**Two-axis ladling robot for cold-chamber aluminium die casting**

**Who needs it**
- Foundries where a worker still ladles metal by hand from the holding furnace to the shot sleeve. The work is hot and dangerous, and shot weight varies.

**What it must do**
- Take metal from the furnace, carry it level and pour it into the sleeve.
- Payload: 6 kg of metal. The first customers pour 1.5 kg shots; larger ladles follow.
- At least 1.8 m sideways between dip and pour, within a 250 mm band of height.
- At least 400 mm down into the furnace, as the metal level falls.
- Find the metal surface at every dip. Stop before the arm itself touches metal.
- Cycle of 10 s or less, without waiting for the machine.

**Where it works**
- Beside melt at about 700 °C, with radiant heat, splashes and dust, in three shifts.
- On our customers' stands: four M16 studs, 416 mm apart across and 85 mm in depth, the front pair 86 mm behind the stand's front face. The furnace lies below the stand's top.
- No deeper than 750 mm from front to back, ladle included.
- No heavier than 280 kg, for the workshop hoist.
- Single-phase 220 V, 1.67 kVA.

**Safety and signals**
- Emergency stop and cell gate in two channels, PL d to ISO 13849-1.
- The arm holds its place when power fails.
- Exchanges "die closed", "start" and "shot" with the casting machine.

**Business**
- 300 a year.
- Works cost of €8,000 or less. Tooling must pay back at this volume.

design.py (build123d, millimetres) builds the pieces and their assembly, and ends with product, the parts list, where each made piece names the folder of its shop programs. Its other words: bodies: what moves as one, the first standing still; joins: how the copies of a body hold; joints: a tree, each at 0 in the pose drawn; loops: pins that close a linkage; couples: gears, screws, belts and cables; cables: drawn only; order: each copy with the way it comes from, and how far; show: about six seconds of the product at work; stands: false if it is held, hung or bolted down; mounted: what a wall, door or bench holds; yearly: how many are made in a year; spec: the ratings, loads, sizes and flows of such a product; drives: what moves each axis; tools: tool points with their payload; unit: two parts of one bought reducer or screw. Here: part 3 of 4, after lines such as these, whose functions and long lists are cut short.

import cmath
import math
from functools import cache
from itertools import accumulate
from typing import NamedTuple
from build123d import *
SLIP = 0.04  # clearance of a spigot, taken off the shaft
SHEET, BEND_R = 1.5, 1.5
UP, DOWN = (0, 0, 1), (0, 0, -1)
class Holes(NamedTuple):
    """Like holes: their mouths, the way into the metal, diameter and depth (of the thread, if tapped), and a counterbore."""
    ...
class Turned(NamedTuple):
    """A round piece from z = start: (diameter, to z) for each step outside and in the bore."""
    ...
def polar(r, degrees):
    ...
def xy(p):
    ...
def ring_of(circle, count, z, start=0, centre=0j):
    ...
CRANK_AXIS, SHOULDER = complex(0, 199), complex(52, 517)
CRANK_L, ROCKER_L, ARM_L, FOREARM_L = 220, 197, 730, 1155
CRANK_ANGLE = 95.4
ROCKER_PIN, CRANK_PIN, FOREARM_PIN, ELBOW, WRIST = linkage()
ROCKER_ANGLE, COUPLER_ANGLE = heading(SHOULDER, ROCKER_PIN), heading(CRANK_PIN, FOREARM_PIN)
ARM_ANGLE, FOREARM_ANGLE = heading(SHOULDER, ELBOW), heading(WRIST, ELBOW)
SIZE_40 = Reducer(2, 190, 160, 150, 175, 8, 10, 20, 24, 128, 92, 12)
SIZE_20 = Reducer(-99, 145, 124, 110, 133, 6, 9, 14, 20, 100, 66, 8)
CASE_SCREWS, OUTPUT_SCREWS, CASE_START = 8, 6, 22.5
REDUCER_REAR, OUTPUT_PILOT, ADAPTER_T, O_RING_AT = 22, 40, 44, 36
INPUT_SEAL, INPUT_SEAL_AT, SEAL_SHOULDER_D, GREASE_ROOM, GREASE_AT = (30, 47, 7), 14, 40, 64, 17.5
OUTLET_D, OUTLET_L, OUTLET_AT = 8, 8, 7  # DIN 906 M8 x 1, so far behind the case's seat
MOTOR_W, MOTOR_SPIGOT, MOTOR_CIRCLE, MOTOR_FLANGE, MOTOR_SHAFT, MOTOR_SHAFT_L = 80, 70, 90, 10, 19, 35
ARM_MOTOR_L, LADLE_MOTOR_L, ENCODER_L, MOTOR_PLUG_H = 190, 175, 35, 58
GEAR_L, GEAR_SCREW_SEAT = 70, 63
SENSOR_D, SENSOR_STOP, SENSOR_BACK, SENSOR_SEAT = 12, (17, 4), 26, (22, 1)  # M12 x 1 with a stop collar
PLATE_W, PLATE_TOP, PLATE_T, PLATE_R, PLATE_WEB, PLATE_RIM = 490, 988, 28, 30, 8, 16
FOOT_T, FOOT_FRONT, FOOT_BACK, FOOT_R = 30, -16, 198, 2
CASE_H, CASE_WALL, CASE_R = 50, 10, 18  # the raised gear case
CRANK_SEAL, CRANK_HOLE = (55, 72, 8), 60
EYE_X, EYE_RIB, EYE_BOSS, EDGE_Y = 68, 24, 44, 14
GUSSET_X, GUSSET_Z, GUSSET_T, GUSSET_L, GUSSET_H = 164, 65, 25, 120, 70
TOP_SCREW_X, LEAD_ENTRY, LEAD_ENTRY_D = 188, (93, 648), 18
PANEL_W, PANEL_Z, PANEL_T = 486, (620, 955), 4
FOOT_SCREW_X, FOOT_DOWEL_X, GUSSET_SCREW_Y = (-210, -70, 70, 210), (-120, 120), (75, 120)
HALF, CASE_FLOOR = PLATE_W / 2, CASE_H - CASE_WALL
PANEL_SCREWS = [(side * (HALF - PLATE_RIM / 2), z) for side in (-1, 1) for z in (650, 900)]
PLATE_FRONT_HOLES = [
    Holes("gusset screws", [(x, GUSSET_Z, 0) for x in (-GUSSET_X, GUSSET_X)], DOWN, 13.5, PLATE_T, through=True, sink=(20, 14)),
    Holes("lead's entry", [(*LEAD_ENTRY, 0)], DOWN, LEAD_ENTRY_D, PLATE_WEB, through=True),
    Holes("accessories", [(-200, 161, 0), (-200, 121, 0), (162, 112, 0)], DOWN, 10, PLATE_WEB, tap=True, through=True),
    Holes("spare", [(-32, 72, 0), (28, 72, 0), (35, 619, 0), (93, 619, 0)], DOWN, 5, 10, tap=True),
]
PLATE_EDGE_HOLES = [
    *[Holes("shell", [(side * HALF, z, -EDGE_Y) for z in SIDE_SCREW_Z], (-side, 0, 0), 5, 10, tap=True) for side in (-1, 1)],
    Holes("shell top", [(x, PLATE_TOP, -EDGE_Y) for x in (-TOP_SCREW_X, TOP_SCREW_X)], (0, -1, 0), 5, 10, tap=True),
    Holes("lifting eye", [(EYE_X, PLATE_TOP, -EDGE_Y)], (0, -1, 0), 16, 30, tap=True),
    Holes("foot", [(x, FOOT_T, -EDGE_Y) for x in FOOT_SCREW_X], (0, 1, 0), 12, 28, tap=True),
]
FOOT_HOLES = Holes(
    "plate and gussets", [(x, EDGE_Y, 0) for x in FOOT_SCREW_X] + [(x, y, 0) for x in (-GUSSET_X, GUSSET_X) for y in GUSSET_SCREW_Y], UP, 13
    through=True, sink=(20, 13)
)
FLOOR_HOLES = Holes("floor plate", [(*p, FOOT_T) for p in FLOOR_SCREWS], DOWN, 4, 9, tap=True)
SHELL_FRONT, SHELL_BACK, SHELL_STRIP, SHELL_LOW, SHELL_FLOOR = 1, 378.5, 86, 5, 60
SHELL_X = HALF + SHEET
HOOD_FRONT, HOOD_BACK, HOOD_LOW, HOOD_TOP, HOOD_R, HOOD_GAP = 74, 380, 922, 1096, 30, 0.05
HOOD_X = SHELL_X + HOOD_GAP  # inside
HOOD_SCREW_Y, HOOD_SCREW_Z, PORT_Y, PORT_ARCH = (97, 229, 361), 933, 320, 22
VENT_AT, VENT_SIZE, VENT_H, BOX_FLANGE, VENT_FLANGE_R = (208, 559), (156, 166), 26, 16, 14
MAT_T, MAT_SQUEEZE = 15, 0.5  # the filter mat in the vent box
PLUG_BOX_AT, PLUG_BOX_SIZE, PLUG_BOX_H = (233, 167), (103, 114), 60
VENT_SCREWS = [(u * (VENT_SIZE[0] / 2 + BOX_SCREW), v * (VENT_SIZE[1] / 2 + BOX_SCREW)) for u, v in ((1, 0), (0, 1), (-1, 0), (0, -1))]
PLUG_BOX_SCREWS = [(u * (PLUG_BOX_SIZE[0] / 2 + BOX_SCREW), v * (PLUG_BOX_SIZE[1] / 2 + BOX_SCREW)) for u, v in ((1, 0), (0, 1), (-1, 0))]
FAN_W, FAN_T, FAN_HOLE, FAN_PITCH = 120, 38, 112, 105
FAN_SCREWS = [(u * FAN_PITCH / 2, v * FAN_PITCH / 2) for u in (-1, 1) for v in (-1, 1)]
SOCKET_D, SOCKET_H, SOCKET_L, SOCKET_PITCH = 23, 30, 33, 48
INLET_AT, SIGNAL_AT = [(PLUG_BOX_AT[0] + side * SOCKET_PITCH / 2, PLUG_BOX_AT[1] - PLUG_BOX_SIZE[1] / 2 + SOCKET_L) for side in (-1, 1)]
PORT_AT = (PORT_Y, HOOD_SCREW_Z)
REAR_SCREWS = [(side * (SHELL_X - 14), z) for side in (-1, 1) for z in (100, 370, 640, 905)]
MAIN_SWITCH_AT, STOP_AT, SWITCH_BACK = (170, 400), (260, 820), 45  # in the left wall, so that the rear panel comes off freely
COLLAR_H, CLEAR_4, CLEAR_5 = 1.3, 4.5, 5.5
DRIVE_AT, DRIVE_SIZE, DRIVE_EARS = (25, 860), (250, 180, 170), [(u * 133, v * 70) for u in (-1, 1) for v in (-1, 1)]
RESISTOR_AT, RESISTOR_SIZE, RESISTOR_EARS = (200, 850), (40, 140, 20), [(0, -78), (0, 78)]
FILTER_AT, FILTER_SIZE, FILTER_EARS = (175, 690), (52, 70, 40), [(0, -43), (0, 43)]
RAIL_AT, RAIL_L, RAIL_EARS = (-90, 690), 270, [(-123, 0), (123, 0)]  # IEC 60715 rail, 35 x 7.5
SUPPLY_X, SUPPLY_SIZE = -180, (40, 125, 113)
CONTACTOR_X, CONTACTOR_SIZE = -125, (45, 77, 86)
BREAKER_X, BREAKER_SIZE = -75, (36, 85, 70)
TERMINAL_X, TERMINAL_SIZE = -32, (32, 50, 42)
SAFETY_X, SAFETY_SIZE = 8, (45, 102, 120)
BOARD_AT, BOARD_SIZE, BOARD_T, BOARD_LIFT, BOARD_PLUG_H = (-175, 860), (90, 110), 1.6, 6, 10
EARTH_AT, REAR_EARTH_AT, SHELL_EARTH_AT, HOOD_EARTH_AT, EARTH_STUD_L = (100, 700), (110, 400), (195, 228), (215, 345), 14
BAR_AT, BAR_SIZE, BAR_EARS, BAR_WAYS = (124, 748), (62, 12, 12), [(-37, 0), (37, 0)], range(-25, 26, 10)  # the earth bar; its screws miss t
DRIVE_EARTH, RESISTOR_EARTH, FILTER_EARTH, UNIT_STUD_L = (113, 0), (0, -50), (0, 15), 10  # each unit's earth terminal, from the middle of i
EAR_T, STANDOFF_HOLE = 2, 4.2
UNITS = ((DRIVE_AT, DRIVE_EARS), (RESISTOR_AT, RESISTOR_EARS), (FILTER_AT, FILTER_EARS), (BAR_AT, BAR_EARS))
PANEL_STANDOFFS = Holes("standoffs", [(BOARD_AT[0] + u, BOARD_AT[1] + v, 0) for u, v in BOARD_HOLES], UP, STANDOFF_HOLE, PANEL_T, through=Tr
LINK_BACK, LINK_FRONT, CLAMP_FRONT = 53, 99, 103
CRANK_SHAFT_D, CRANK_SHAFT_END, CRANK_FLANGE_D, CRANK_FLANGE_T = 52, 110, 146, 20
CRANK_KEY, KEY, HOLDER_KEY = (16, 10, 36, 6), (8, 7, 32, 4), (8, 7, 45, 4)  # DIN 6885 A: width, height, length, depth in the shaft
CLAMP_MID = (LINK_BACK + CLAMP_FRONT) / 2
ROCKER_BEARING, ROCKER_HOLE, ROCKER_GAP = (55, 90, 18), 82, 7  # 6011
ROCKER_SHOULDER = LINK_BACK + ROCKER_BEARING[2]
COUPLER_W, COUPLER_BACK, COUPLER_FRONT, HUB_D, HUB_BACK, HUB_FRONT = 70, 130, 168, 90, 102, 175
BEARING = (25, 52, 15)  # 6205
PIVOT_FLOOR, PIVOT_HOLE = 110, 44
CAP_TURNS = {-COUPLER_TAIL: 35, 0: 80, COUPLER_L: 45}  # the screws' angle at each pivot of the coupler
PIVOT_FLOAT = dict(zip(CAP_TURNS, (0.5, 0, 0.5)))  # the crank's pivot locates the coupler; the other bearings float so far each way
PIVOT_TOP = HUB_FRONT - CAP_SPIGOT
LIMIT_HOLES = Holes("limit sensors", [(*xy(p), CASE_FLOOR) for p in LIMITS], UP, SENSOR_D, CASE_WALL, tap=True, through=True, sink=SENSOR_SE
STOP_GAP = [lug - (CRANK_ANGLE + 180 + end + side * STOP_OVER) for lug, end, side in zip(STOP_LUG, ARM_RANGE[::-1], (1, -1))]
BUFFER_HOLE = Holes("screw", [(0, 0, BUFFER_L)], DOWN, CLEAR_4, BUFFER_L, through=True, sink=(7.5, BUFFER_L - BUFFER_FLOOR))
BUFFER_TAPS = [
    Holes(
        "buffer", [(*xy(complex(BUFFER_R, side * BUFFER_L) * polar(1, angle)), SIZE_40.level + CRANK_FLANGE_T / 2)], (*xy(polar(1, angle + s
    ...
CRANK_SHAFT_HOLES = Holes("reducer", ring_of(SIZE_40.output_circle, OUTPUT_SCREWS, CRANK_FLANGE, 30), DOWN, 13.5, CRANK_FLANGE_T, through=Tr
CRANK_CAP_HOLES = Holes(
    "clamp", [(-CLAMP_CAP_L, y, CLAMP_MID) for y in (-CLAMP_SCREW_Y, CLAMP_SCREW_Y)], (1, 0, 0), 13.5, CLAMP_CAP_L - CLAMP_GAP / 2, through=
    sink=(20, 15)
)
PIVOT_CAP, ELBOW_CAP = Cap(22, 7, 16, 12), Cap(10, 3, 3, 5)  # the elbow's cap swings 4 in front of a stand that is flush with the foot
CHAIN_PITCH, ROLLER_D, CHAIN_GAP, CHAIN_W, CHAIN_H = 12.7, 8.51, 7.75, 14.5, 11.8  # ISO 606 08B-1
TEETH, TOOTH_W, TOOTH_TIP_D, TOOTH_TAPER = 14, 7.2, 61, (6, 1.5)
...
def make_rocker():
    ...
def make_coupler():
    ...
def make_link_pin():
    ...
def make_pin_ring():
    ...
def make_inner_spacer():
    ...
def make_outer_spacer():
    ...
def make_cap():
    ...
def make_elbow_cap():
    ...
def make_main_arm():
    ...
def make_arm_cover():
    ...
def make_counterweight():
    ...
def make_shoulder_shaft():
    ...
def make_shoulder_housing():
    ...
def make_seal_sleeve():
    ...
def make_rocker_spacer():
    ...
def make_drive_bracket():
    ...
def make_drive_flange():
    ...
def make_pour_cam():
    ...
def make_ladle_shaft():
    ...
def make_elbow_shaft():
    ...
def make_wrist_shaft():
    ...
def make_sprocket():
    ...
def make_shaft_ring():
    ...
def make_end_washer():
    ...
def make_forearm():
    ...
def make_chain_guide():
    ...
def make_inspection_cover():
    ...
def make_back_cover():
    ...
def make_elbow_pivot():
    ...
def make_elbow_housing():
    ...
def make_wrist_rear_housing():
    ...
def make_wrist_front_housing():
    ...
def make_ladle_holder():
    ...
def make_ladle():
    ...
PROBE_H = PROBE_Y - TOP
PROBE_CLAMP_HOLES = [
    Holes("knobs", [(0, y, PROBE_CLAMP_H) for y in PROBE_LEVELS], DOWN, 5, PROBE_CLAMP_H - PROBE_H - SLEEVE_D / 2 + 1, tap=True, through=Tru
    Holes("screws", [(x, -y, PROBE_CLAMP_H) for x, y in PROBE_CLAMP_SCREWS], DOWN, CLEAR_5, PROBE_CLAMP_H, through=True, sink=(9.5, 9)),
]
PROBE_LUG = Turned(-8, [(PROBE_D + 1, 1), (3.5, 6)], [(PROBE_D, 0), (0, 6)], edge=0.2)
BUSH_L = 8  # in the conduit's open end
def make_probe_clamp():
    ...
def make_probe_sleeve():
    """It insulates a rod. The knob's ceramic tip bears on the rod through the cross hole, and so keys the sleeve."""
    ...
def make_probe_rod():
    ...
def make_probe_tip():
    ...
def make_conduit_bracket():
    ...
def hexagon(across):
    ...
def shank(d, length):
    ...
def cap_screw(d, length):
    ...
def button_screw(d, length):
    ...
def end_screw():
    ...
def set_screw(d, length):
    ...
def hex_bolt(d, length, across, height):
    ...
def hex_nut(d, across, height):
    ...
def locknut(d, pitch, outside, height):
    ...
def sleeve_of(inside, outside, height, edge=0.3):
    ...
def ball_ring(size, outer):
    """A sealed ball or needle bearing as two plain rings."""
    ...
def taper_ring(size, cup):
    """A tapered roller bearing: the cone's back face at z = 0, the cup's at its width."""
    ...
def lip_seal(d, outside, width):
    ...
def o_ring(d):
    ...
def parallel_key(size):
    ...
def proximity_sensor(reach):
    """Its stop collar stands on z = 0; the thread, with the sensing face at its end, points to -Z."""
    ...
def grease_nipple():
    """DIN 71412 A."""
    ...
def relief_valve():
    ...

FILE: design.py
def funnel_nipple():
    """DIN 3405 A."""
    with BuildPart() as nipple:
        turn(Turned(-6, [(6, 0)]))
        layer(hexagon(7), 0, 3)
        revolve(section([(0, 1.5), (1, 1.5), (3, 3), (0, 3)]), Axis.Z, mode=Mode.SUBTRACT)
    return nipple.part


def cable_gland():
    with BuildPart() as gland:
        turn(Turned(-8, [(12, 5.5), (16.7, 22)], [(LEAD_D, 22)], edge=1))
        with BuildSketch():
            add(hexagon(15))
            Circle(6, mode=Mode.SUBTRACT)
        extrude(amount=3.5)
    return gland.part


@cache
def earth_stud():
    """A weld stud; its toothed washers, ring lugs and nut are drawn in one with it."""
    with BuildPart() as stud:
        turn(Turned(0, [(9, 1), (11, 3), (5, EARTH_STUD_L)], edge=0.2))
        layer(hexagon(8), 3, 7)
    return stud.part


def reducer_steps(r, gap=0):
    """The output inside the case, from the rear to its face at z = 0."""
    rear, neck = r.back - REDUCER_REAR - r.level, r.output_d + 2 * gap
    return rear, [(neck - 14, rear + REDUCER_REAR + 4 - gap), (neck + 10, -r.nose - 8 + gap), (neck, -r.nose if gap else 0)]


def reducer_holes(r):
    return Holes("output", ring_of(r.output_circle, OUTPUT_SCREWS, 0, 30), DOWN, r.output_screw, 2.2 * r.output_screw, tap=True)


def grease_outlet(r):
    mouth = (0, r.d / 2, r.seat - r.level - OUTLET_AT)
    return Holes("grease outlet", [mouth], (0, -1, 0), OUTLET_D, OUTLET_L + 2, tap=True, pitch=1, drill_to=(r.d - r.output_d) / 2)


def reducer_case(r):
    rear, room = reducer_steps(r, 0.1)
    outside = [(r.rear_spigot - SLIP, r.back - r.level), (r.d, r.seat - r.level), (r.spigot - SLIP, -r.nose)]
    return turned(
        Turned(rear, outside, room),
        Holes("case", ring_of(r.circle, CASE_SCREWS, r.seat - r.level, CASE_START), DOWN, adapter(r)[1].d, r.flange, through=True), grease_outlet(r)
    )


def reducer_output(r):
    rear, outside = reducer_steps(r)
    return turned(Turned(rear, outside, [(32, rear + 22), (22, rear + 51), (0, -6), (OUTPUT_PILOT, 0)]), reducer_holes(r))


def input_gear():
    """The reducer's pinion, keyed on the motor's shaft; its teeth are inside the unit."""
    with BuildPart() as gear:
        turn(Turned(5, [(30, MOTOR_SHAFT_L + 7), (20, GEAR_L)], [(MOTOR_SHAFT, MOTOR_SHAFT_L), (CLEAR_5, GEAR_SCREW_SEAT), (10, GEAR_L)]))
        layer(rounded(0, -3, MOTOR_SHAFT / 2 + 2.8, 3, 0), 5, MOTOR_SHAFT_L, Mode.SUBTRACT)
    return gear.part


def motor_plugs(length):
    """Where the power and brake plug and the encoder plug stand, behind the flange."""
    return length - ENCODER_L - 45, length - ENCODER_L / 2


def motor_case(length):
    half = MOTOR_W / 2
    with BuildPart() as case:
        layer(rounded(-half, -half, half, half, 4), -MOTOR_FLANGE, 0)
        layer(rounded(-half, 15 - half, half, half - 15, 3), ENCODER_L - length, -MOTOR_FLANGE)
        layer(rounded(15 - half, -half, half - 15, half, 3), ENCODER_L - length, -MOTOR_FLANGE)
        layer(discs(MOTOR_SPIGOT - SLIP), 0, 3)
        layer(discs(MOTOR_SPIGOT), -length, ENCODER_L - length)
        layer(discs(20, *[(0, -z) for z in motor_plugs(length)]), -MOTOR_PLUG_H, -30, plane=Plane.XZ)
        layer(discs(50.2), -90.1, -19.9, Mode.SUBTRACT)
        layer(discs(MOTOR_SHAFT + 0.1), -20, 3, Mode.SUBTRACT)
        drill(Holes("flange", ring_of(MOTOR_CIRCLE, 4, 0, 45), DOWN, 6.6, MOTOR_FLANGE, through=True))
    return case.part


@cache
def motor_rotor():
    with BuildPart() as rotor:
        turn(Turned(-90, [(50, -20), (MOTOR_SHAFT, MOTOR_SHAFT_L)]))
        layer(slot((0, 11), (0, 29), 6), 6, MOTOR_SHAFT / 2 + 2.5, plane=Plane.YZ)
        drill(Holes("end", [(0, 0, MOTOR_SHAFT_L)], DOWN, 5, 15, tap=True))
    return rotor.part


def chain_length(centre, way, link_angle, links):
    """The rollers of one length, from its upper end round the sprocket to its lower end. Its strands run along X, that way."""
    teeth = sorted((KEY_ANGLE - link_angle + 360 * k / TEETH - 90 * way) % 360 for k in range(TEETH))
    seated = [centre + polar(PITCH_R, angle + 90 * way) for angle in teeth[: TEETH // 2]][::way]
    upper = (links + 1 - len(seated) - way) // 2
    strands = []
    for seat, y, count in ((seated[0], PITCH_R, upper), (seated[-1], -PITCH_R, links + 1 - len(seated) - upper)):
        first = seat.real + way * math.sqrt(CHAIN_PITCH**2 - (y - seat.imag) ** 2)
        strands.append([complex(first + way * k * CHAIN_PITCH, y) for k in range(count)])
    return strands[0][::-1] + seated + strands[1]


def chain(length, link_angle, links):
    """Two lengths of roller chain round sprockets on the X axis, joined by two turnbuckles. The plates are drawn as two bands."""
    near, far = chain_length(0, 1, link_angle, links[0]), chain_length(length, -1, link_angle, links[1])
    buckles = [((near[k] + far[k]) / 2, abs(far[k] - near[k])) for k in (0, -1)]
    with BuildSketch() as plates:
        add(slot((0, 0), (length, 0), 2 * PITCH_R + CHAIN_H))
        add(slot((0, 0), (length, 0), 2 * PITCH_R - CHAIN_H), mode=Mode.SUBTRACT)
        for buckle, gap in buckles:
            with Locations(xy(buckle)):
                Rectangle(gap - CHAIN_PITCH, 2 * CHAIN_H, mode=Mode.SUBTRACT)
    with BuildPart() as loop:
        layer(plates.sketch, -CHAIN_W / 2, -CHAIN_GAP / 2)
        layer(plates.sketch, CHAIN_GAP / 2, CHAIN_W / 2)
        layer(discs(ROLLER_D, *[xy(p) for p in near[1:-1] + far[1:-1]]), -CHAIN_GAP / 2, CHAIN_GAP / 2)
        add([Pos(*xy(buckle)) * turnbuckle(gap) for buckle, gap in buckles])
    return loop.part


def turnbuckle(length):
    """Along X, with its two locknuts and the eyes that take the chain's connecting links."""
    along = Plane((0, 0, 0), x_dir=(0, 0, 1), z_dir=(1, 0, 0))
    with BuildPart() as buckle:
        layer(discs(BUCKLE_D), -length / 2, length / 2, plane=along)
        layer(hexagon(BUCKLE_AF), -BUCKLE_BODY / 2, BUCKLE_BODY / 2, plane=along)
        for side in (-1, 1):
            layer(hexagon(BUCKLE_AF), side * (BUCKLE_BODY / 2 + 2.5) - 2, side * (BUCKLE_BODY / 2 + 2.5) + 2, plane=along)
            with Locations((side * length / 2, 0)):
                Box(CHAIN_PITCH + 4, CHAIN_H - 2, CHAIN_GAP)
    return buckle.part


def lifting_eye():
    with BuildPart() as eye:
        revolve(section([*shank(16, 27), (8, 0), (15, 0), (15, 5), (11, 19), (0, 19)]), Axis.Z)
        with Locations(Location((0, 0, 47), (90, 0, 0))):
            Torus(29, 5.5)
    return eye.part


@cache
def star_knob():
    with BuildPart() as knob:
        revolve(section([*shank(5, KNOB_STUD), (2.5, 0), (0, 0)]), Axis.Z)
        layer(discs(11), 0, KNOB_T / 2)
        with BuildSketch(Plane.XY.offset(KNOB_T / 3)):
            Circle(KNOB_D / 2)
            with PolarLocations(KNOB_D / 2 + 1.5, 5):
                Circle(4.5, mode=Mode.SUBTRACT)
        extrude(amount=2 * KNOB_T / 3)
    return knob.part


def conduit():
    """Corrugated along the forearm's edge; smooth in its two bends and at its end."""
    r, slope = CONDUIT_D / 2, RIB_H
    ribs = [(RIB_FROM + k * RIB_PITCH + x, y) for k in range(RIB_COUNT) for x, y in ((0, r), (slope, r - RIB_H), (slope + 2, r - RIB_H), (2 * slope + 2, r))]
    with BuildLine() as bends:
        first = Line((CONDUIT_X[0], CONDUIT_HIGH), (CONDUIT_DROP_X, CONDUIT_HIGH))
        down = JernArc(first @ 1, first % 1, CONDUIT_R, -CONDUIT_BEND)
        fall = Line(down @ 1, down @ 1 + (down % 1) * CONDUIT_SLOPE)
        level = JernArc(fall @ 1, fall % 1, CONDUIT_R, CONDUIT_BEND)
    outside = [(x, CONDUIT_LOW + y) for x, y in (((level @ 1).X, r), *ribs, (CONDUIT_X[1], r))]
    with BuildPart() as tube:
        with BuildSketch(Plane((CONDUIT_X[0], CONDUIT_HIGH, 0), z_dir=(1, 0, 0))):
            Circle(r)
            Circle(r - CONDUIT_WALL, mode=Mode.SUBTRACT)
        sweep(path=bends.wire())
        revolve(polygon(outside + [(x, y - CONDUIT_WALL) for x, y in outside[::-1]]), Axis((0, CONDUIT_LOW, 0), (1, 0, 0)))
    return tube.part


def conduit_fitting():
    with BuildPart() as fitting:
        turn(Turned(-12, [(FITTING_THREAD, 0), (22, FITTING_L), (16, FITTING_L + 12)], [(CONDUIT_D, FITTING_X - CONDUIT_X[0]), (11, FITTING_L + 12)]))
        with BuildSketch():
            add(hexagon(FITTING_AF))
            Circle(10, mode=Mode.SUBTRACT)
        extrude(amount=FITTING_L)
    return fitting.part


@cache
def stand_off_clip(d, height, reach, t):
    """A clip round a tube or lead along X, its foot toward +Y."""
    with BuildPart() as clip:
        with BuildSketch(Plane.YZ):
            add(discs(d + 2 * t, (0, height)))
            add(rounded(-t, 0, t, height, 0))
            add(rounded(0, 0, reach + 5, t, 0))
            add(discs(d, (0, height)), mode=Mode.SUBTRACT)
        extrude(amount=6, both=True)
        layer(discs(CLEAR_4, (0, reach)), 0, t, Mode.SUBTRACT)
    return clip.part


def lead_plug():
    """Plug and socket, screwed together."""
    half, d = LEAD_PLUG_L / 2, LEAD_PLUG_D
    return turned(Turned(-half, [(d - 5, 12 - half), (d, -18), (d - 3, -16), (d, half - 12), (d - 5, half)]))


def filter_mat():
    with BuildPart() as mat:
        layer(vent_outline(MAT_SQUEEZE - SHEET, 3), 0, MAT_T)
    return mat.part


@cache
def panel_part(head_d, head_h, length):
    """A switch or socket for the 22.5 cut-out: its head on z = 0, its threaded neck and body behind."""
    return turned(Turned(-length, [(19, -14), (22, 0), (head_d, head_h)]))


@cache
def angled_socket():
    """For the same cut-out; its mouth faces -Y."""
    with BuildPart() as socket:
        add(panel_part(27, 4, 25))
        layer(rounded(-12.5, -12.5, 12.5, 12.5, 6), 4, SOCKET_H + 13)
        layer(discs(SOCKET_D, (0, SOCKET_H)), 0, SOCKET_L, plane=Plane.XZ)
        layer(discs(SOCKET_D - 4, (0, SOCKET_H)), SOCKET_L - 14, SOCKET_L, Mode.SUBTRACT, Plane.XZ)
    return socket.part


def stop_button():
    return turned(Turned(-SWITCH_BACK, [(19, -14), (22, 0), (30, 6), (18, 13), (40, 23)], edge=1.5))


def main_switch():
    with BuildPart() as switch:
        add(panel_part(48, 6, SWITCH_BACK))
        layer(rounded(-5, -21, 5, 21, 4), 6, 23)
    return switch.part


def fan():
    with BuildPart() as frame:
        layer(rounded(-FAN_W / 2, -FAN_W / 2, FAN_W / 2, FAN_W / 2, 6), 0, FAN_T)
        layer(discs(FAN_HOLE), 0, FAN_T, Mode.SUBTRACT)
        layer(discs(48), 3, FAN_T - 3)
        with Locations((0, 0, FAN_T / 2)), PolarLocations(FAN_HOLE / 2 - 16, 7):
            Box(36, 26, 1.5, rotation=(50, 0, 0))
        drill(Holes("screws", [(*p, 0) for p in FAN_SCREWS], UP, 4, 14, tap=True))
    return frame.part


def eared_unit(size, ears, earth, fins=0):
    """A boxed unit that is screwed to the panel by its ears, with an earth terminal on its lid."""
    w, h, depth = size
    reach_x, reach_y = (max(abs(p[k]) for p in ears) + 6 for k in (0, 1))
    with BuildPart() as unit:
        layer(rounded(-w / 2, -h / 2, w / 2, h / 2, 3), 0, depth)
        layer(rounded(-max(reach_x, 12), -reach_y, max(reach_x, 12), reach_y, 2), 0, EAR_T)
        layer(discs(CLEAR_4, *ears), 0, EAR_T, Mode.SUBTRACT)
        layer(discs(4, (-earth[0], earth[1])), depth, depth + UNIT_STUD_L)
        layer(Pos(-earth[0], earth[1]) * hexagon(7), depth, depth + UNIT_STUD_L / 2)
        if fins:
            with Locations((0, 0, 28)), GridLocations(w / (fins + 1), 0, fins, 1):
                Box(8, h, 40, mode=Mode.SUBTRACT)
    return unit.part


def earth_bar():
    w, h, depth = BAR_SIZE
    reach = BAR_EARS[1][0] + 5
    with BuildPart() as bar:
        layer(rounded(-w / 2, -h / 2, w / 2, h / 2, 0), 0, depth)
        layer(rounded(-reach, -h / 2, reach, h / 2, 2), 0, EAR_T)
        layer(discs(CLEAR_4, *BAR_EARS), 0, EAR_T, Mode.SUBTRACT)
        layer(discs(7, *[(x, 0) for x in BAR_WAYS]), depth, depth + 3)
    return bar.part


DRIVE_PLUGS = {
    "mains": (-75, 800), "arm power": (-40, 800), "ladle power": (-5, 800), "switches": (35, 800), "arm encoder": (75, 800), "ladle encoder": (110, 800),
    "signals": (-75, 920), "control supply": (-35, 920), "brake supply": (5, 920), "stop": (45, 920), "pendant": (85, 920), "resistor": (125, 920)
}
DRIVE_PLUG_H = 12


def drive_unit():
    with BuildPart() as unit:
        add(eared_unit(DRIVE_SIZE, DRIVE_EARS, DRIVE_EARTH, 17))
        with Locations(*[(DRIVE_AT[0] - x, z - DRIVE_AT[1], DRIVE_SIZE[2] + DRIVE_PLUG_H / 2) for x, z in DRIVE_PLUGS.values()]):
            Box(24, 30, DRIVE_PLUG_H)
    return unit.part


RAIL_W, RAIL_H, RAIL_HOOK = 35, 7.5, 0.6


def din_rail():
    with BuildPart() as rail:
        half = [(0, 0), (13.5, 0), (13.5, RAIL_H - 1), (RAIL_W / 2, RAIL_H - 1), (RAIL_W / 2, RAIL_H), (12.5, RAIL_H), (12.5, 1), (0, 1)]
        layer(polygon(half[1:-1] + [(-y, z) for y, z in half[-2:0:-1]]), -RAIL_L / 2, RAIL_L / 2, plane=Plane.YZ)
        layer(discs(CLEAR_4, *RAIL_EARS), 0, 1, Mode.SUBTRACT)
    return rail.part


def rail_unit(size):
    """A unit that snaps on the rail; z = 0 is the panel."""
    w, h, depth = size
    with BuildPart() as unit:
        layer(rounded(-w / 2, -h / 2, w / 2, h / 2, 1), 3, 0.7 * depth)
        layer(rounded(-w / 2, -0.3 * h, w / 2, 0.3 * h, 1), 0.7 * depth, depth)
        hook, edge = RAIL_W / 2 - RAIL_HOOK, RAIL_W / 2
        half = [(edge + 1, 3), (hook, RAIL_H - 1), (edge, RAIL_H - 1), (edge, RAIL_H)]
        layer(polygon(half + [(-y, z) for y, z in half[::-1]]), -w / 2, w / 2, Mode.SUBTRACT, Plane.YZ)
    return unit.part


# ================================================================ places
def at(p, level=0, angle=0):
    """On the pivot through p, so far in front of the plate, turned by angle."""
    return Location(Plane((p.real, -level, FOOT_Z + p.imag), x_dir=(math.cos(math.radians(angle)), 0, math.sin(math.radians(angle))), z_dir=(0, -1, 0)))


def spot(p, level):
    return [p.real, -level, FOOT_Z + p.imag]


def on_panel(p, lift=0):
    return at(complex(*p), -PLATE_T - PANEL_T - lift) * Rot(0, 180, 0)


def on_side(p, side=1, x=SHELL_X):
    return BASE * Location(Plane((side * x, *p), x_dir=(0, side, 0), z_dir=(side, 0, 0)))


def on_rear(p):
    return at(complex(*p), -SHELL_BACK - SHEET) * Rot(0, 180, 0)


def on_forearm(x, across=0, height=0):
    """On the forearm's top edge: X along it, Y toward the rear, Z up."""
    return FOREARM * Pos(x, TOP + height, FOREARM_MID - across) * Rot(-90, 0, 0)


FLIP = Rot(180, 0, 0)
BASE, PLATE = Pos(0, 0, FOOT_Z), at(0j)
CRANK, CRANK_OUTPUT = at(CRANK_AXIS, 0, CRANK_ANGLE), at(CRANK_AXIS, 0, CRANK_ANGLE + 180)
BUFFERS = [CRANK_OUTPUT * Location(Plane(holes.at[0], x_dir=UP, z_dir=-Vector(holes.way))) for holes in BUFFER_TAPS]
ROCKER, COUPLER = at(SHOULDER, 0, ROCKER_ANGLE), at(CRANK_PIN, 0, COUPLER_ANGLE)
ARM, FOREARM = at(SHOULDER, 0, ARM_ANGLE), at(ELBOW, 0, FOREARM_ANGLE)
WRIST_END = FOREARM * Pos(-FOREARM_L, 0, 0)
WEIGHT = ARM * Rot(0, 0, TAIL_ANGLE) * Pos(WEIGHT_ALONG, TAIL_W / 2 + WEIGHT_FLAT, 0)
LADLE = Pos(*spot(WRIST + CUP_X, CUP_LEVEL))
PINS = (ROCKER_PIN, CRANK_PIN, FOREARM_PIN)
CAPS = [COUPLER * Pos(x, 0, HUB_FRONT + PIVOT_FLOAT[x]) * Rot(0, 0, turn) for x, turn in CAP_TURNS.items()]
ELBOW_BACK = FOREARM * Pos(0, 0, ELBOW_HOUSING_BACK) * FLIP
AXES = ((CRANK_AXIS, SIZE_40), (SHOULDER, SIZE_20))
ADAPTERS = [at(p, r.back - ADAPTER_T) for p, r in AXES]
MOTORS = [place * Rot(0, 0, 90) for place in ADAPTERS]
KEYED = [
    (at(p, level, KEY_ANGLE) * Pos(SHAFT_D / 2 - size[3], 0, 0), size)
    for p, keys in ((SHOULDER, LADLE_SHAFT_KEYS), (ELBOW, ELBOW_SHAFT_KEYS), (WRIST, WRIST_SHAFT_KEYS)) for level, size in keys.items()
]
SPROCKETS = [
    at(SHOULDER, ARM_CHAIN, KEY_ANGLE), at(ELBOW, FOREARM_CHAIN, KEY_ANGLE), at(ELBOW, ARM_CHAIN, KEY_ANGLE), at(WRIST, FOREARM_CHAIN, KEY_ANGLE) * FLIP
]
WASHERS = [
    at(SHOULDER, SHAFT_FRONT + SHAFT_SHORT), at(ELBOW, SHAFT_FRONT + SHAFT_SHORT), at(ELBOW, ELBOW_BEARING_AT) * FLIP,
    at(WRIST, WRIST_SHAFT.end + SHAFT_SHORT), at(SHOULDER, DRIVE_HUB_BACK) * FLIP
]
BALL_BEARINGS = [at(p, z) for p in PINS for z in (PIVOT_FLOOR, PIVOT_TOP - BEARING[2])] + [at(ELBOW, ELBOW_BEARING_AT)]
WRIST_BEARINGS = [at(WRIST, WRIST_REAR_BEARING), at(WRIST, WRIST_FRONT_BEARING)]
THIN_BEARINGS = [at(SHOULDER, THIN_SEAT), at(ELBOW, THIN_SEAT)]
ROCKER_BEARINGS = [at(SHOULDER, level) for level in (LINK_BACK, ROCKER_SHOULDER + ROCKER_GAP)]
SHOULDER_CONES = [at(SHOULDER, SHOULDER_FRONT_CONE) * FLIP, at(SHOULDER, SHOULDER_REAR_CONE)]
ELBOW_CONES = [at(ELBOW, ELBOW_FRONT_CONE) * FLIP, at(ELBOW, ELBOW_REAR_CONE)]
GUSSETS = [BASE * Location(Plane((x - GUSSET_T / 2, PLATE_T, FOOT_T), x_dir=(0, 1, 0), z_dir=(1, 0, 0))) for x in (-GUSSET_X, GUSSET_X)]
POUR_SEAT = SIZE_20.d / 2 - POUR_SENSOR_HOLE.sink[1]
LIMIT_REACH, POUR_REACH = LINK_BACK - 2.5 - CASE_FLOOR - SENSOR_SEAT[1], POUR_SEAT - LOBE_R - POUR_SENSOR_GAP
POUR_CAM = at(SHOULDER, CAM_BACK, POUR_SENSOR_ANGLE - POUR_END_TILT)
EARTH_STUDS = [
    on_panel(EARTH_AT), on_side(SHELL_EARTH_AT, x=HALF) * FLIP, on_rear(REAR_EARTH_AT) * Pos(0, 0, -SHEET) * FLIP,
    BASE * Pos(*HOOD_EARTH_AT, HOOD_TOP - SHEET) * FLIP
]
SOCKETS, SWITCHES = [on_side(p) for p in (INLET_AT, SIGNAL_AT, PORT_AT)], [on_side(p, -1) for p in (MAIN_SWITCH_AT, STOP_AT)]
LEAD_CLIPS = {x: ARM * Pos(x, LEAD_Y, ARM_BACK) * FLIP for x in COVER_POST_X}
GUIDES = [FOREARM * Pos(x, 0, 0) for x in GUIDE_X]
PROBES = [on_forearm(PROBE_X + PROBE_SETBACK * (y == 0), y, ROD_Y - TOP) * Rot(0, 90, 0) for y in PROBE_LEVELS]
FITTING = on_forearm(FITTING_X, 0, CONDUIT_HIGH - TOP) * Rot(0, -90, 0)

if __name__ == "__main__":
    assembly = Compound(children=[
        BASE * make_foot(),  # Foot-1
        PLATE * make_front_plate(),  # Front plate-1
        *[BASE * Pos(x, EDGE_Y, FOOT_T - 15) * sleeve_of(0, 10, 30, 0.8) for x in FOOT_DOWEL_X],  # Foot dowel
        *[place * make_gusset() for place in GUSSETS],  # Gusset
        *[BASE * seat * cap_screw(12, 40) for seat in seats(FOOT_HOLES)],  # Foot screw
        *[PLATE * seat * cap_screw(12, 35) for seat in seats(PLATE_FRONT_HOLES[0])],  # Gusset screw
        BASE * Pos(0, 0, FOOT_T) * make_floor_plate(),  # Floor plate-1
        *[BASE * seat * Pos(0, 0, SHEET) * button_screw(4, 8) for seat in seats(FLOOR_HOLES)],  # Floor screw
        at(CRANK_AXIS, CASE_FLOOR) * lip_seal(*CRANK_SEAL),  # Crank seal-1
        at(CRANK_AXIS, SIZE_40.level) * reducer_case(SIZE_40),  # Arm reducer case-1

        CRANK_OUTPUT * Pos(0, 0, SIZE_40.level) * reducer_output(SIZE_40),  # Arm reducer output-1
        MOTORS[0] * input_gear(),  # Arm reducer pinion-1
        ADAPTERS[0] * make_arm_adapter(),  # Arm motor adapter-1
        ADAPTERS[0] * Pos(0, 0, O_RING_AT) * o_ring(SIZE_40.rear_spigot),  # Arm adapter O-ring-1
        *[ADAPTERS[0] * seat * cap_screw(8, 80) for seat in seats(adapter(SIZE_40)[1])],  # Arm reducer screw
        MOTORS[0] * motor_case(ARM_MOTOR_L),  # Arm motor-1
        MOTORS[0] * motor_rotor(),  # Arm motor rotor-1
        CRANK_OUTPUT * make_crank_shaft(),  # Crank shaft-1
        *[CRANK_OUTPUT * seat * cap_screw(12, 40) for seat in seats(CRANK_SHAFT_HOLES)],  # Crank shaft screw
        *[place * make_buffer() for place in BUFFERS],  # Buffer
        *[place * seats(BUFFER_HOLE)[0] * cap_screw(4, 10) for place in BUFFERS],  # Buffer screw
        CRANK_OUTPUT * Pos(CRANK_SHAFT_D / 2 - CRANK_KEY[3], 0, CLAMP_MID) * parallel_key(CRANK_KEY),  # Crank key-1
        CRANK * make_crank(),  # Crank-1
        CRANK * make_crank_cap(),  # Crank cap-1
        *[CRANK * seat * cap_screw(12, 55) for seat in seats(CRANK_CAP_HOLES)],  # Crank cap screw
        *[PLATE * seat * proximity_sensor(LIMIT_REACH) for seat in seats(LIMIT_HOLES)],  # Limit sensor
        at(SHOULDER) * seats(POUR_SENSOR_HOLE)[0] * proximity_sensor(POUR_REACH),  # Pour sensor-1
        at(SHOULDER) * make_shoulder_housing(),  # Shoulder housing-1
        at(SHOULDER) * seats(SHOULDER_GREASE[1])[0] * set_screw(5, 5),  # Grease plug-1
        *[place * taper_ring(SHOULDER_BEARING, False) for place in SHOULDER_CONES],  # Shoulder bearing cone
        *[place * taper_ring(SHOULDER_BEARING, True) for place in SHOULDER_CONES],  # Shoulder bearing cup
        at(SHOULDER, CASE_H - SHOULDER_SEAL[2] - 1) * lip_seal(*SHOULDER_SEAL),  # Shoulder seal-1
        at(SHOULDER) * make_drive_bracket(),  # Drive bracket-1
        *[at(SHOULDER) * seat * cap_screw(8, 40) for seat in seats(BRACKET_HOLES[0])],  # Bracket screw
        at(SHOULDER, SIZE_20.level) * reducer_case(SIZE_20),  # Ladle reducer case-1
        at(SHOULDER, SIZE_20.level, KEY_ANGLE) * reducer_output(SIZE_20),  # Ladle reducer output-1
        MOTORS[1] * input_gear(),  # Ladle reducer pinion-1
        ADAPTERS[1] * make_ladle_adapter(),  # Ladle motor adapter-1
        ADAPTERS[1] * Pos(0, 0, O_RING_AT) * o_ring(SIZE_20.rear_spigot),  # Ladle adapter O-ring-1
        *[ADAPTERS[1] * seat * cap_screw(6, 80) for seat in seats(adapter(SIZE_20)[1])],  # Ladle reducer screw
        MOTORS[1] * motor_case(LADLE_MOTOR_L),  # Ladle motor-1
        MOTORS[1] * motor_rotor(),  # Ladle motor rotor-1
        *[place * Pos(0, 0, INPUT_SEAL_AT) * FLIP * lip_seal(*INPUT_SEAL) for place in ADAPTERS],  # Input seal
        *[place * seats(adapter(r)[3])[0] * grease_nipple() for place, (_, r) in zip(ADAPTERS, AXES)],  # Grease nipple
        *[place * seats(adapter(r)[4])[0] * relief_valve() for place, (_, r) in zip(ADAPTERS, AXES)],  # Relief valve
        *[at(p, r.level) * seats(grease_outlet(r))[0] * set_screw(OUTLET_D, OUTLET_L) for p, r in AXES],  # Outlet plug
        at(SHOULDER) * seats(SHOULDER_GREASE[0])[0] * grease_nipple(),  # Grease nipple-3
        *[place * Pos(0, 0, GEAR_SCREW_SEAT) * cap_screw(5, 40) for place in MOTORS],  # Pinion screw
        *[place * Pos(x, y, -MOTOR_FLANGE) * FLIP * cap_screw(6, 20) for place in ADAPTERS for x, y, _ in ring_of(MOTOR_CIRCLE, 4, 0, 45)],  # Motor screw
        at(SHOULDER, 0, KEY_ANGLE) * make_drive_flange(),  # Drive flange-1
        *[at(SHOULDER, 0, KEY_ANGLE) * seat * cap_screw(8, 25) for seat in seats(DRIVE_FLANGE_HOLES)],  # Drive flange screw
        POUR_CAM * make_pour_cam(),  # Pour cam-1
        POUR_CAM * Pos(-(SPROCKET_HUB - SLIP) / 2 - 8, 0, CAM_T / 2) * Rot(0, -90, 0) * set_screw(6, 8),  # Cam set screw-1
        ARM * make_main_arm(),  # Main arm-1
        ARM * seats(ELBOW_GREASE)[0] * funnel_nipple(),  # Elbow nipple-1
        ARM * make_shoulder_shaft(),  # Shoulder shaft-1
        *[ARM * seat * cap_screw(6, 20) for seat in seats(SHOULDER_SHAFT_HOLES)],  # Shoulder screw
        *[place * Pos(0, 0, ROCKER_BEARING[2]) * make_rocker_spacer() for place in ROCKER_BEARINGS],  # Rocker spacer
        ARM * make_seal_sleeve(),  # Seal sleeve-1
        at(SHOULDER, SHOULDER_REAR_CONE) * FLIP * locknut(*SHOULDER_NUT),  # Shoulder locknut-1
        ARM * Pos(COVER_DOWEL_X, 0, ARM_FRONT - COVER_DOWEL_L / 2) * sleeve_of(0, COVER_DOWEL_D, COVER_DOWEL_L, 0.6),  # Cover dowel-1
        ARM * make_arm_cover(),  # Arm cover-1
        *[ARM * seat * cap_screw(5, 30) for seat in seats(ARM_REAR_HOLES[0])],  # Arm cover screw
        WEIGHT * make_counterweight(),  # Counterweight-1
        *[ARM * seat * cap_screw(12, 80) for seat in seats(ARM_EDGE_HOLES[1])],  # Counterweight screw
        ROCKER * make_rocker(),  # Rocker-1
        *[place * ball_ring(ROCKER_BEARING, False) for place in ROCKER_BEARINGS],  # Rocker bearing inner
        *[place * ball_ring(ROCKER_BEARING, True) for place in ROCKER_BEARINGS],  # Rocker bearing outer
        COUPLER * make_coupler(),  # Coupler-1
        *[at(p) * make_link_pin() for p in PINS],  # Link pin
        *[at(p) * make_pin_ring() for p in PINS],  # Pin ring
        *[place * ball_ring(BEARING, False) for place in BALL_BEARINGS],  # Ball bearing inner
        *[place * ball_ring(BEARING, True) for place in BALL_BEARINGS],  # Ball bearing outer
        *[at(p, PIVOT_FLOOR + BEARING[2]) * make_inner_spacer() for p in PINS],  # Inner spacer
        *[at(p, PIVOT_FLOOR + BEARING[2]) * make_outer_spacer() for p in PINS],  # Outer spacer
        *[at(p, PIVOT_TOP) * locknut(*PIN_NUT) for p in PINS],  # Pin locknut
        *[place * make_cap() for place in CAPS],  # Pivot cap
        *[place * seat * cap_screw(4, 20) for place in CAPS for seat in seats(PIVOT_CAP.holes)],  # Cap screw
        ELBOW_BACK * make_elbow_cap(),  # Elbow cap-1
        *[ELBOW_BACK * seat * cap_screw(4, 40) for seat in seats(ELBOW_CAP.holes)],  # Elbow cap screw
        *[place * taper_ring(ELBOW_BEARING, False) for place in ELBOW_CONES],  # Elbow bearing cone
        *[place * taper_ring(ELBOW_BEARING, True) for place in ELBOW_CONES],  # Elbow bearing cup
        at(ELBOW, ELBOW_HUB_BACK + ELBOW_SEAL[2]) * FLIP * lip_seal(*ELBOW_SEAL),  # Elbow seal-1
        FOREARM * make_elbow_pivot(),  # Elbow pivot-1
        *[FOREARM * seat * cap_screw(6, 16) for seat in seats(FOREARM_REAR_HOLES[2])],  # Elbow pivot screw
        at(ELBOW, ELBOW_FRONT_CONE) * locknut(*ELBOW_NUT),  # Elbow locknut-1
        FOREARM * make_forearm(),  # Forearm-1
        FOREARM * make_elbow_housing(),  # Elbow housing-1
        WRIST_END * make_wrist_rear_housing(),  # Wrist rear housing-1
        WRIST_END * make_wrist_front_housing(),  # Wrist front housing-1
        *[place * ball_ring(BEARING, False) for place in WRIST_BEARINGS],  # Wrist bearing inner
        *[place * ball_ring(BEARING, True) for place in WRIST_BEARINGS],  # Wrist bearing outer
        *[WRIST_END * seat * cap_screw(4, 30) for seat in seats(WRIST_REAR_HOLES)],  # Wrist rear screw
        *[WRIST_END * seat * cap_screw(4, 25) for seat in seats(WRIST_FRONT_HOLES)],  # Wrist front screw
        at(WRIST, WRIST_FRONT_TOP - WRIST_SEAL[2]) * lip_seal(*WRIST_SEAL),  # Wrist seal-1
        FOREARM * Pos(0, 0, FOREARM_FRONT) * make_inspection_cover(),  # Inspection cover-1
        *[FOREARM * seat * Pos(0, 0, SHEET) * button_screw(4, 6) for seat in seats(FOREARM_FRONT_HOLES[1])],  # Inspection cover screw
        FOREARM * Pos(0, 0, FOREARM_BACK - SHEET) * make_back_cover(),  # Forearm back cover-1
        *[FOREARM * seat * Pos(0, 0, SHEET) * button_screw(4, 8) for seat in seats(FOREARM_REAR_HOLES[1])],  # Back cover screw
        at(SHOULDER, 0, KEY_ANGLE) * make_ladle_shaft(),  # Ladle shaft-1
        at(ELBOW, 0, KEY_ANGLE) * make_elbow_shaft(),  # Elbow shaft-1
        at(WRIST, 0, KEY_ANGLE) * make_wrist_shaft(),  # Wrist shaft-1
        *[place * ball_ring(THIN_BEARING, False) for place in THIN_BEARINGS],  # Thin bearing inner
        *[place * ball_ring(THIN_BEARING, True) for place in THIN_BEARINGS],  # Thin bearing outer
        *[place * parallel_key(KEY) for place, size in KEYED if size == KEY],  # Key
        KEYED[-1][0] * parallel_key(HOLDER_KEY),  # Holder key-1
        *[place * make_sprocket() for place in SPROCKETS],  # Sprocket
        at(WRIST, HOLDER_BACK - RING_L) * make_shaft_ring(),  # Shaft ring-1
        *[place * make_end_washer() for place in WASHERS],  # End washer
        *[place * Pos(0, 0, WASHER_T) * end_screw() for place in WASHERS],  # End screw
        ARM * Pos(0, 0, ARM_CHAIN) * chain(ARM_L, ARM_ANGLE, ARM_LINKS),  # Arm chain-1
        WRIST_END * Pos(0, 0, FOREARM_CHAIN) * chain(FOREARM_L, FOREARM_ANGLE, FOREARM_LINKS),  # Forearm chain-1
        *[place * make_chain_guide() for place in GUIDES],  # Chain guide
        *[place * seats(GUIDE_HOLE)[0] * cap_screw(5, 25) for place in GUIDES],  # Guide screw
        at(WRIST) * make_ladle_holder(),  # Ladle holder-1
        *[at(WRIST) * seat * sleeve_of(*HEAT_WASHER) for seat in seats(HOLDER_HOLES)],  # Heat washer
        LADLE * make_ladle(),  # Ladle-1
        *[LADLE * seat * sleeve_of(*LOCK_WASHER) for seat in seats(LUG_HOLES)],  # Ladle washer
        *[LADLE * seat * Pos(0, 0, LOCK_WASHER[2]) * hex_bolt(10, 30, 16, 6.4) for seat in seats(LUG_HOLES)],  # Ladle bolt
        on_forearm(PROBE_CLAMP_X) * make_probe_clamp(),  # Probe clamp-1
        *[on_forearm(PROBE_CLAMP_X) * seat * cap_screw(5, 25) for seat in seats(PROBE_CLAMP_HOLES[1])],  # Probe clamp screw
        *[on_forearm(PROBE_CLAMP_X + PROBE_CLAMP_L / 2, y, PROBE_H) * Rot(0, 90, 0) * make_probe_sleeve() for y in PROBE_LEVELS],  # Probe sleeve
        *[on_forearm(PROBE_CLAMP_X, y, ROD_Y - TOP + PROBE_D / 2 + KNOB_STUD) * star_knob() for y in PROBE_LEVELS],  # Probe knob
        *[place * make_probe_rod() for place in PROBES],  # Probe rod
        *[place * Pos(0, 0, PROBE_L) * turned(PROBE_LUG) for place in PROBES],  # Probe lug
        *[place * Pos(0, 0, TIP_THREAD) * hex_nut(PROBE_D, 10, 3.2) for place in PROBES],  # Probe nut
        *[place * Pos(0, 0, TIP_THREAD) * FLIP * make_probe_tip() for place in PROBES],  # Probe tip
        on_forearm(FITTING_X) * make_conduit_bracket(),  # Conduit bracket-1
        *[on_forearm(FITTING_X + x, y, ANGLE_T) * button_screw(4, 8) for x, y in ANGLE_SCREWS],  # Conduit bracket screw
        FITTING * conduit_fitting(),  # Conduit fitting-1
        FITTING * Pos(0, 0, -ANGLE_T) * FLIP * hex_nut(FITTING_THREAD, 24, 5),  # Fitting nut-1
        FOREARM * Pos(0, 0, FOREARM_MID) * conduit(),  # Conduit-1
        on_forearm(CONDUIT_X[1] - BUSH_L, 0, CONDUIT_LOW - TOP) * Rot(0, 90, 0) * sleeve_of(LEAD_D, CONDUIT_D - 2 * CONDUIT_WALL + 0.4, BUSH_L),  # Conduit bush-1
        *[on_forearm(x) * stand_off_clip(CONDUIT_D, CONDUIT_LOW - TOP, CLIP_REACH, CLIP_T) for x in CLIP_X],  # Conduit clip
        *[on_forearm(x, CLIP_REACH, CLIP_T) * button_screw(4, 10) for x in CLIP_X],  # Clip screw
        *[LEAD_CLIPS[x] * stand_off_clip(LEAD_D, LEAD_HIGH, LEAD_CLIP_REACH, LEAD_CLIP_T) for x in LEAD_CLIP_X],  # Lead clip
        LEAD_CLIPS[LEAD_PLUG_X] * stand_off_clip(LEAD_PLUG_D, LEAD_HIGH, LEAD_CLIP_REACH, LEAD_CLIP_T),  # Plug clip-1
        LEAD_CLIPS[LEAD_PLUG_X] * Pos(0, 0, LEAD_HIGH) * Rot(0, 90, 0) * lead_plug(),  # Lead plug-1
        *[ARM * seat * Pos(0, 0, LEAD_CLIP_T) * button_screw(4, 8) for seat in seats(ARM_REAR_HOLES[1])],  # Lead clip screw
        at(complex(*LEAD_ENTRY), -PLATE_WEB) * sleeve_of(LEAD_D, LEAD_ENTRY_D + 0.5, PLATE_WEB - 1),  # Plate plug-1
        on_panel(LEAD_ENTRY) * cable_gland(),  # Lead gland-1
        at(0j, -PLATE_T - PANEL_T) * make_inner_panel(),  # Inner panel-1
        *[on_panel(p) * cap_screw(6, 12) for p in PANEL_SCREWS],  # Panel screw
        on_panel(DRIVE_AT) * drive_unit(),  # Drive and control unit-1
        on_panel(RESISTOR_AT) * eared_unit(RESISTOR_SIZE, RESISTOR_EARS, RESISTOR_EARTH),  # Braking resistor-1
        on_panel(FILTER_AT) * eared_unit(FILTER_SIZE, FILTER_EARS, FILTER_EARTH),  # Mains filter-1
        on_panel(BAR_AT) * earth_bar(),  # Earth bar-1
        *[on_panel((x + u, z + v), EAR_T) * button_screw(4, 6) for (x, z), ears in UNITS for u, v in ears],  # Unit screw
        on_panel(RAIL_AT) * din_rail(),  # Rail-1
        *[on_panel((RAIL_AT[0] + u, RAIL_AT[1]), 1) * button_screw(4, 6) for u, _ in RAIL_EARS],  # Rail screw
        *[place * earth_stud() for place in EARTH_STUDS],  # Earth stud
        on_panel((SUPPLY_X, RAIL_AT[1])) * rail_unit(SUPPLY_SIZE),  # Power supply-1
        on_panel((CONTACTOR_X, RAIL_AT[1])) * rail_unit(CONTACTOR_SIZE),  # Contactor-1
        on_panel((BREAKER_X, RAIL_AT[1])) * rail_unit(BREAKER_SIZE),  # Circuit breaker-1
        on_panel((TERMINAL_X, RAIL_AT[1])) * rail_unit(TERMINAL_SIZE),  # Terminal block-1
        on_panel((SAFETY_X, RAIL_AT[1])) * rail_unit(SAFETY_SIZE),  # Safety relay-1
        *[on_panel(p[:2], -PANEL_T) * sleeve_of(3, STANDOFF_HOLE, BOARD_LIFT + PANEL_T, 0.05) for p in PANEL_STANDOFFS.at],  # Standoff
        on_panel(BOARD_AT, BOARD_LIFT) * make_interface_board(),  # Interface board-1
        *[on_panel(p[:2], BOARD_LIFT + BOARD_T) * button_screw(3, 6) for p in PANEL_STANDOFFS.at],  # Board screw
        BASE * make_shell(),  # Shell-1
        *[PLATE * seat * Pos(0, 0, SHEET) * button_screw(5, 10) for holes in PLATE_EDGE_HOLES[:3] for seat in seats(holes)],  # Shell screw
        on_side(VENT_AT, x=HALF) * FLIP * fan(),  # Fan-1
        *[on_side(VENT_AT) * Pos(*p) * button_screw(4, 12) for p in FAN_SCREWS],  # Fan screw
        SOCKETS[0] * angled_socket(),  # Mains inlet-1
        SOCKETS[1] * angled_socket(),  # Signal socket-1
        SOCKETS[2] * panel_part(27, 1.5, 25),  # Pendant socket-1
        SWITCHES[0] * main_switch(),  # Main switch-1
        SWITCHES[1] * stop_button(),  # Emergency stop-1
        *[place * Pos(0, 0, -SHEET) * FLIP * hex_nut(22, 26, 4) for place in SOCKETS + SWITCHES],  # Panel nut
        on_side(VENT_AT) * make_vent_box(),  # Vent box-1
        on_side(VENT_AT) * make_vent_flange(),  # Vent flange-1
        on_side(VENT_AT) * filter_mat(),  # Filter mat-1
        on_side(PLUG_BOX_AT) * make_connector_box(),  # Connector box-1
        *[on_side(box) * Pos(*p, SHEET) * button_screw(4, 6) for box, screws in ((VENT_AT, VENT_SCREWS), (PLUG_BOX_AT, PLUG_BOX_SCREWS)) for p in screws],  # Box screw
        BASE * make_rear_panel(),  # Rear panel-1
        *[on_rear(p) * button_screw(4, 6) for p in REAR_SCREWS],  # Rear panel screw
        BASE * make_hood(),  # Hood-1
        *[at(0j, -y) * make_hood_end() for y in (HOOD_FRONT + SHEET, HOOD_BACK)],  # Hood end
        *[on_side((y, HOOD_SCREW_Z), side, HOOD_X + SHEET) * button_screw(4, 6) for side in (-1, 1) for y in HOOD_SCREW_Y],  # Hood screw
        BASE * Pos(EYE_X, EDGE_Y, PLATE_TOP + SHEET) * lifting_eye(),  # Lifting eye-1
    ])


# ================================================================ product
BLACK, RED, BRIGHT = "#1c1c1e paint", "#e0282a paint", "stainless steel"
IRON, DUCTILE, MILD, SHAFT_STEEL, C45 = "cast iron", "ductile iron", "mild steel S235", "alloy steel 42CrMo4", "steel C45"
ALUMINIUM, SHEET_STEEL, STAINLESS = "aluminium 6061-T6", "steel DC01", "stainless steel 304"
CAST_ALUMINIUM = "aluminium A356"  # the foundry also heat-treats it to T6

FRONT, REAR, ABOVE, BELOW, RIGHT, LEFT = [0, -1, 0], [0, 1, 0], [0, 0, 1], [0, 0, -1], [1, 0, 0], [-1, 0, 0]


def thread(male, d, pitch, z0, z1, x=0, y=0):
    return {"male": male, "d": d, "pitch": pitch, "from": [x, y, z0], "to": [x, y, z1]}


def made(name, material, finish, *threads):
    return {name: {"folder": name.lower().replace(" ", "_"), "material": material, "finish": finish, **({"threads": list(threads)} if threads else {})}}


def bought(name, what, finish="steel", material="steel", **more):
    return {name: {"bought": what, "finish": finish, "material": material, **more}}


def screws(finish, **sizes):
    return {name.replace("_", " "): {"bought": size, "finish": finish} for name, size in sizes.items()}


def nut(name, what, size, finish="steel"):
    return bought(name, what, finish, threads=[thread(False, size[0], size[1], 0, size[3])])


def servo_axis(axis, watts, r, size, ratio, motor_grams, reducer_grams):
    motor = f"AC servo motor {watts} W 220 V 3000 rpm, 80 mm flange, with 24 V holding brake and multi-turn absolute encoder"
    gear = f"two-stage cycloidal reducer, size {size}, {ratio}:1, with its input gear and a grease outlet on its output side"
    output, outlet = reducer_holes(r), grease_outlet(r)
    _, rim, level = outlet.at[0]
    return {
        **bought(f"{axis} motor", motor, "black paint", grams=0.75 * motor_grams),
        **bought(f"{axis} motor rotor", motor, grams=0.25 * motor_grams, threads=[thread(False, 5, 0.8, MOTOR_SHAFT_L, MOTOR_SHAFT_L - 15)]),
        **bought(
            f"{axis} reducer case", gear, "blackened steel", grams=0.45 * reducer_grams,
            threads=[{"male": False, "d": outlet.d, "pitch": outlet.lead, "from": [0, rim, level], "to": [0, rim - outlet.depth, level]}]
        ),
        **bought(
            f"{axis} reducer output", gear, grams=0.55 * reducer_grams,
            threads=[thread(False, output.d, output.lead, 0, -output.depth, x, y) for x, y, _ in output.at]
        ),
        **bought(f"{axis} reducer pinion", gear, grams=130),
        f"{axis} adapter O-ring": {"bought": f"ORING {r.rear_spigot}x2"},
    }


def copies(name, first=1, last=None):
    return [f"{name}-{k}" for k in range(first, (last or first) + 1)]


def each(first, last, *names):
    return [copy for name in names for copy in copies(name, first, last)]


def joined(how, pieces, to):
    return [[piece, *one(to), how] for piece in pieces]


def one(*names):
    return [name if name[-1].isdigit() else f"{name}-1" for name in names]


def put(what, way=None, travel=60, **more):
    return {"put": one(what) if isinstance(what, str) else what, **({"from": way, "travel": travel} if way else {}), **more}


def group(name, way, travel, *steps):
    """Built aside, then put in as one."""
    flat = [s for step in steps for s in (step if isinstance(step, list) else [step])]
    return [{"group": name, "steps": flat}, put([f"@{name}"], way, travel)]


def toward(angle):
    return [math.cos(math.radians(angle)), 0, math.sin(math.radians(angle))]


def ball(k):
    return [f"Ball bearing inner-{k}", f"Ball bearing outer-{k}"]


def pair(name, k, parts=("inner", "outer")):
    return [f"{name} {part}-{k}" for part in parts]


def drive_train(axis, k):
    """Adapter, then the motor with the reducer's pinion on its shaft."""
    return [
        *group(
            f"{axis} adapter", REAR, 60, put(f"{axis} motor adapter"), put(f"{axis} adapter O-ring", FRONT, 20), put(f"Input seal-{k}", FRONT, 45),
            put(f"Grease nipple-{k}", BELOW, 15), put(f"Relief valve-{k}", ABOVE, 15)
        ),
        put(copies(f"{axis} reducer screw", 1, CASE_SCREWS), REAR, 90),
        put(f"Outlet plug-{k}", ABOVE, 15),
        *group(
            f"{axis} motor", REAR, 90, put(one(f"{axis} motor", f"{axis} motor rotor")), put(f"{axis} reducer pinion", FRONT, 40),
            put(f"Pinion screw-{k}", FRONT, 55)
        ),
        put(copies("Motor screw", 4 * k - 3, 4 * k), REAR, 200),
    ]


def shaft_end(k, way):
    return [put(f"End washer-{k}", way, 20), put(f"End screw-{k}", way, 30)]


def buffer_steps(k, turn):
    way = toward(CRANK_ANGLE + 180 + STOP_GAP[k - 1] + turn)
    return [put(f"Buffer-{k}", way, 20), put(f"Buffer screw-{k}", way, 35)]


CONE_CUP, OFF_FOREARM, ALONG_FOREARM = ("cone", "cup"), toward(FOREARM_ANGLE + 90), toward(FOREARM_ANGLE)
TO_WRIST, OFF_TAIL = toward(FOREARM_ANGLE + 180), toward(ARM_ANGLE + TAIL_ANGLE + 90)
INTO_BORE = [[0, 0, -KEY[3] - 0.5], [0, -45, 0]]  # a key slides along its shaft into the bearing's bore, and then into its keyway

FOREARM_STEPS = [
    put("Forearm"),
    put("Link pin-3", REAR, 140),
    put("Elbow pivot", FRONT, 20),
    put(copies("Elbow pivot screw", 1, 6), REAR),
    *group("elbow shaft", REAR, 170, put("Elbow shaft"), put("Key-3", BELOW, 15), put("Sprocket-2", REAR)),
    *group("elbow housing", REAR, 40, put("Elbow housing"), put(ball(7), REAR, 30)),
    *shaft_end(3, REAR),
    put("Elbow cap", REAR, 30),
    put(copies("Elbow cap screw", 1, 4), REAR),
    *group("wrist rear", REAR, 20, put("Wrist rear housing"), put(pair("Wrist bearing", 1), FRONT, 25)),
    put(copies("Wrist rear screw", 1, 4), REAR),
    *group("wrist shaft", FRONT, 70, put("Wrist shaft"), put("Key-5", BELOW, 15), put("Sprocket-4", FRONT, 125)),
    put("Forearm chain", in_place="wound"),
    put(copies("Chain guide", 1, 2), REAR, 35),
    put(copies("Guide screw", 1, 2), REAR, 40),
    *group("wrist front", FRONT, 90, put("Wrist front housing"), put(pair("Wrist bearing", 2), REAR, 25), put("Wrist seal", FRONT, 15)),
    put(copies("Wrist front screw", 1, 4), FRONT),
    put("Shaft ring", FRONT, 70),
    put("Forearm back cover", REAR, 60),
    put(copies("Back cover screw", 1, len(BACK_COVER_SCREWS)), REAR, 20),
    put("Inspection cover", FRONT, 30),
    put(copies("Inspection cover screw", 1, 6), FRONT, 20),
    put("Conduit bracket", OFF_FOREARM, 20),
    put(copies("Conduit bracket screw", 1, 2), OFF_FOREARM, 50),
    put("Conduit fitting", TO_WRIST, 30),
    put("Fitting nut", ALONG_FOREARM, 20),
    *group("conduit", ALONG_FOREARM, 45, put("Conduit"), put("Conduit clip-1", ALONG_FOREARM, 230), put("Conduit clip-2", ALONG_FOREARM, 90)),
    put(copies("Clip screw", 1, 2), OFF_FOREARM, 30),
    put("Conduit bush", ALONG_FOREARM, 15),
]
ARM_STEPS = [
    put("Main arm"),
    put("Elbow nipple", toward(ARM_ANGLE - 90), 15),
    put("Counterweight", OFF_TAIL, 30),
    put(copies("Counterweight screw", 1, 2), [-v for v in OFF_TAIL], 100),
    put(pair("Elbow bearing", 2, CONE_CUP), REAR, 40),
    put("Elbow seal", REAR, 15),
    put("Shoulder shaft", FRONT, 240),
    put(copies("Shoulder screw", 1, 6), FRONT, 30),
    put(copies("Lead clip", 1, len(LEAD_CLIP_X)), REAR, 15),
    *group("lead plug", REAR, 15, put("Plug clip"), put("Lead plug", toward(ARM_ANGLE), 60)),
    put(copies("Lead clip screw", 1, len(COVER_POST_X)), REAR, 15),
    *group("forearm", REAR, 110, *FOREARM_STEPS),
    put(pair("Elbow bearing", 1, CONE_CUP), FRONT, 65),
    put("Elbow locknut", FRONT, 50),
    put(pair("Thin bearing", 2), FRONT, 60),
    put("Key-4", path=INTO_BORE),
    put("Sprocket-3", FRONT, 45),
    *shaft_end(2, FRONT),
    put(pair("Thin bearing", 1), FRONT, 30),
    put("Cover dowel", FRONT, 20),
    put("Rocker spacer-2", REAR, 200),
    *group("rocker", REAR, 280, put("Rocker"), put("Link pin-1", REAR, 140), put(pair("Rocker bearing", 2), FRONT, 30)),
    put("Rocker spacer-1", REAR, 190),
    put(pair("Rocker bearing", 1), REAR, 180),
    put("Seal sleeve", REAR, 160),
]
LADLE_DRIVE_STEPS = [  # the shaft is clamped in its flange, so that the reducer's bearings locate it both ways; it goes in while the arm is still open
    put(one("Ladle reducer case", "Ladle reducer output")),
    *group("ladle shaft", FRONT, 15, put("Ladle shaft"), put("Key-1", BELOW, 15), put("Drive flange", REAR, 45), *shaft_end(5, REAR)),
    put(copies("Drive flange screw", 1, OUTPUT_SCREWS), FRONT, 35),
    put("Pour cam", FRONT, 290),
    put("Cam set screw", toward(POUR_SENSOR_ANGLE - POUR_END_TILT + 180), 20),
]
COUPLER_STEPS = [put("Coupler", FRONT, 100)] + [  # it hangs on the three pin rings; then each pin guides its bearings and spacers in
    step
    for k in (2, 1, 3)
    for step in (put(ball(2 * k - 1), FRONT, 80), put(f"Outer spacer-{k}", FRONT, 65), put(f"Inner spacer-{k}", FRONT, 65), put(ball(2 * k), FRONT, 35))
]
RAIL_UNITS = ("Power supply", "Contactor", "Circuit breaker", "Terminal block", "Safety relay")
PANEL_STEPS = [
    put("Inner panel"),
    put("Earth stud-1", REAR, 20),
    put(copies("Standoff", 1, 4), FRONT, 15),
    put("Lead gland", REAR, 20),
    put(one("Drive and control unit", "Braking resistor", "Mains filter", "Earth bar", "Rail"), REAR, 20),
    put(copies("Unit screw", 1, 10) + copies("Rail screw", 1, 2), REAR, 20),
    put(one(*RAIL_UNITS), REAR, 20),
    put("Interface board", REAR, 20),
    put(copies("Board screw", 1, 4), REAR, 15),
]
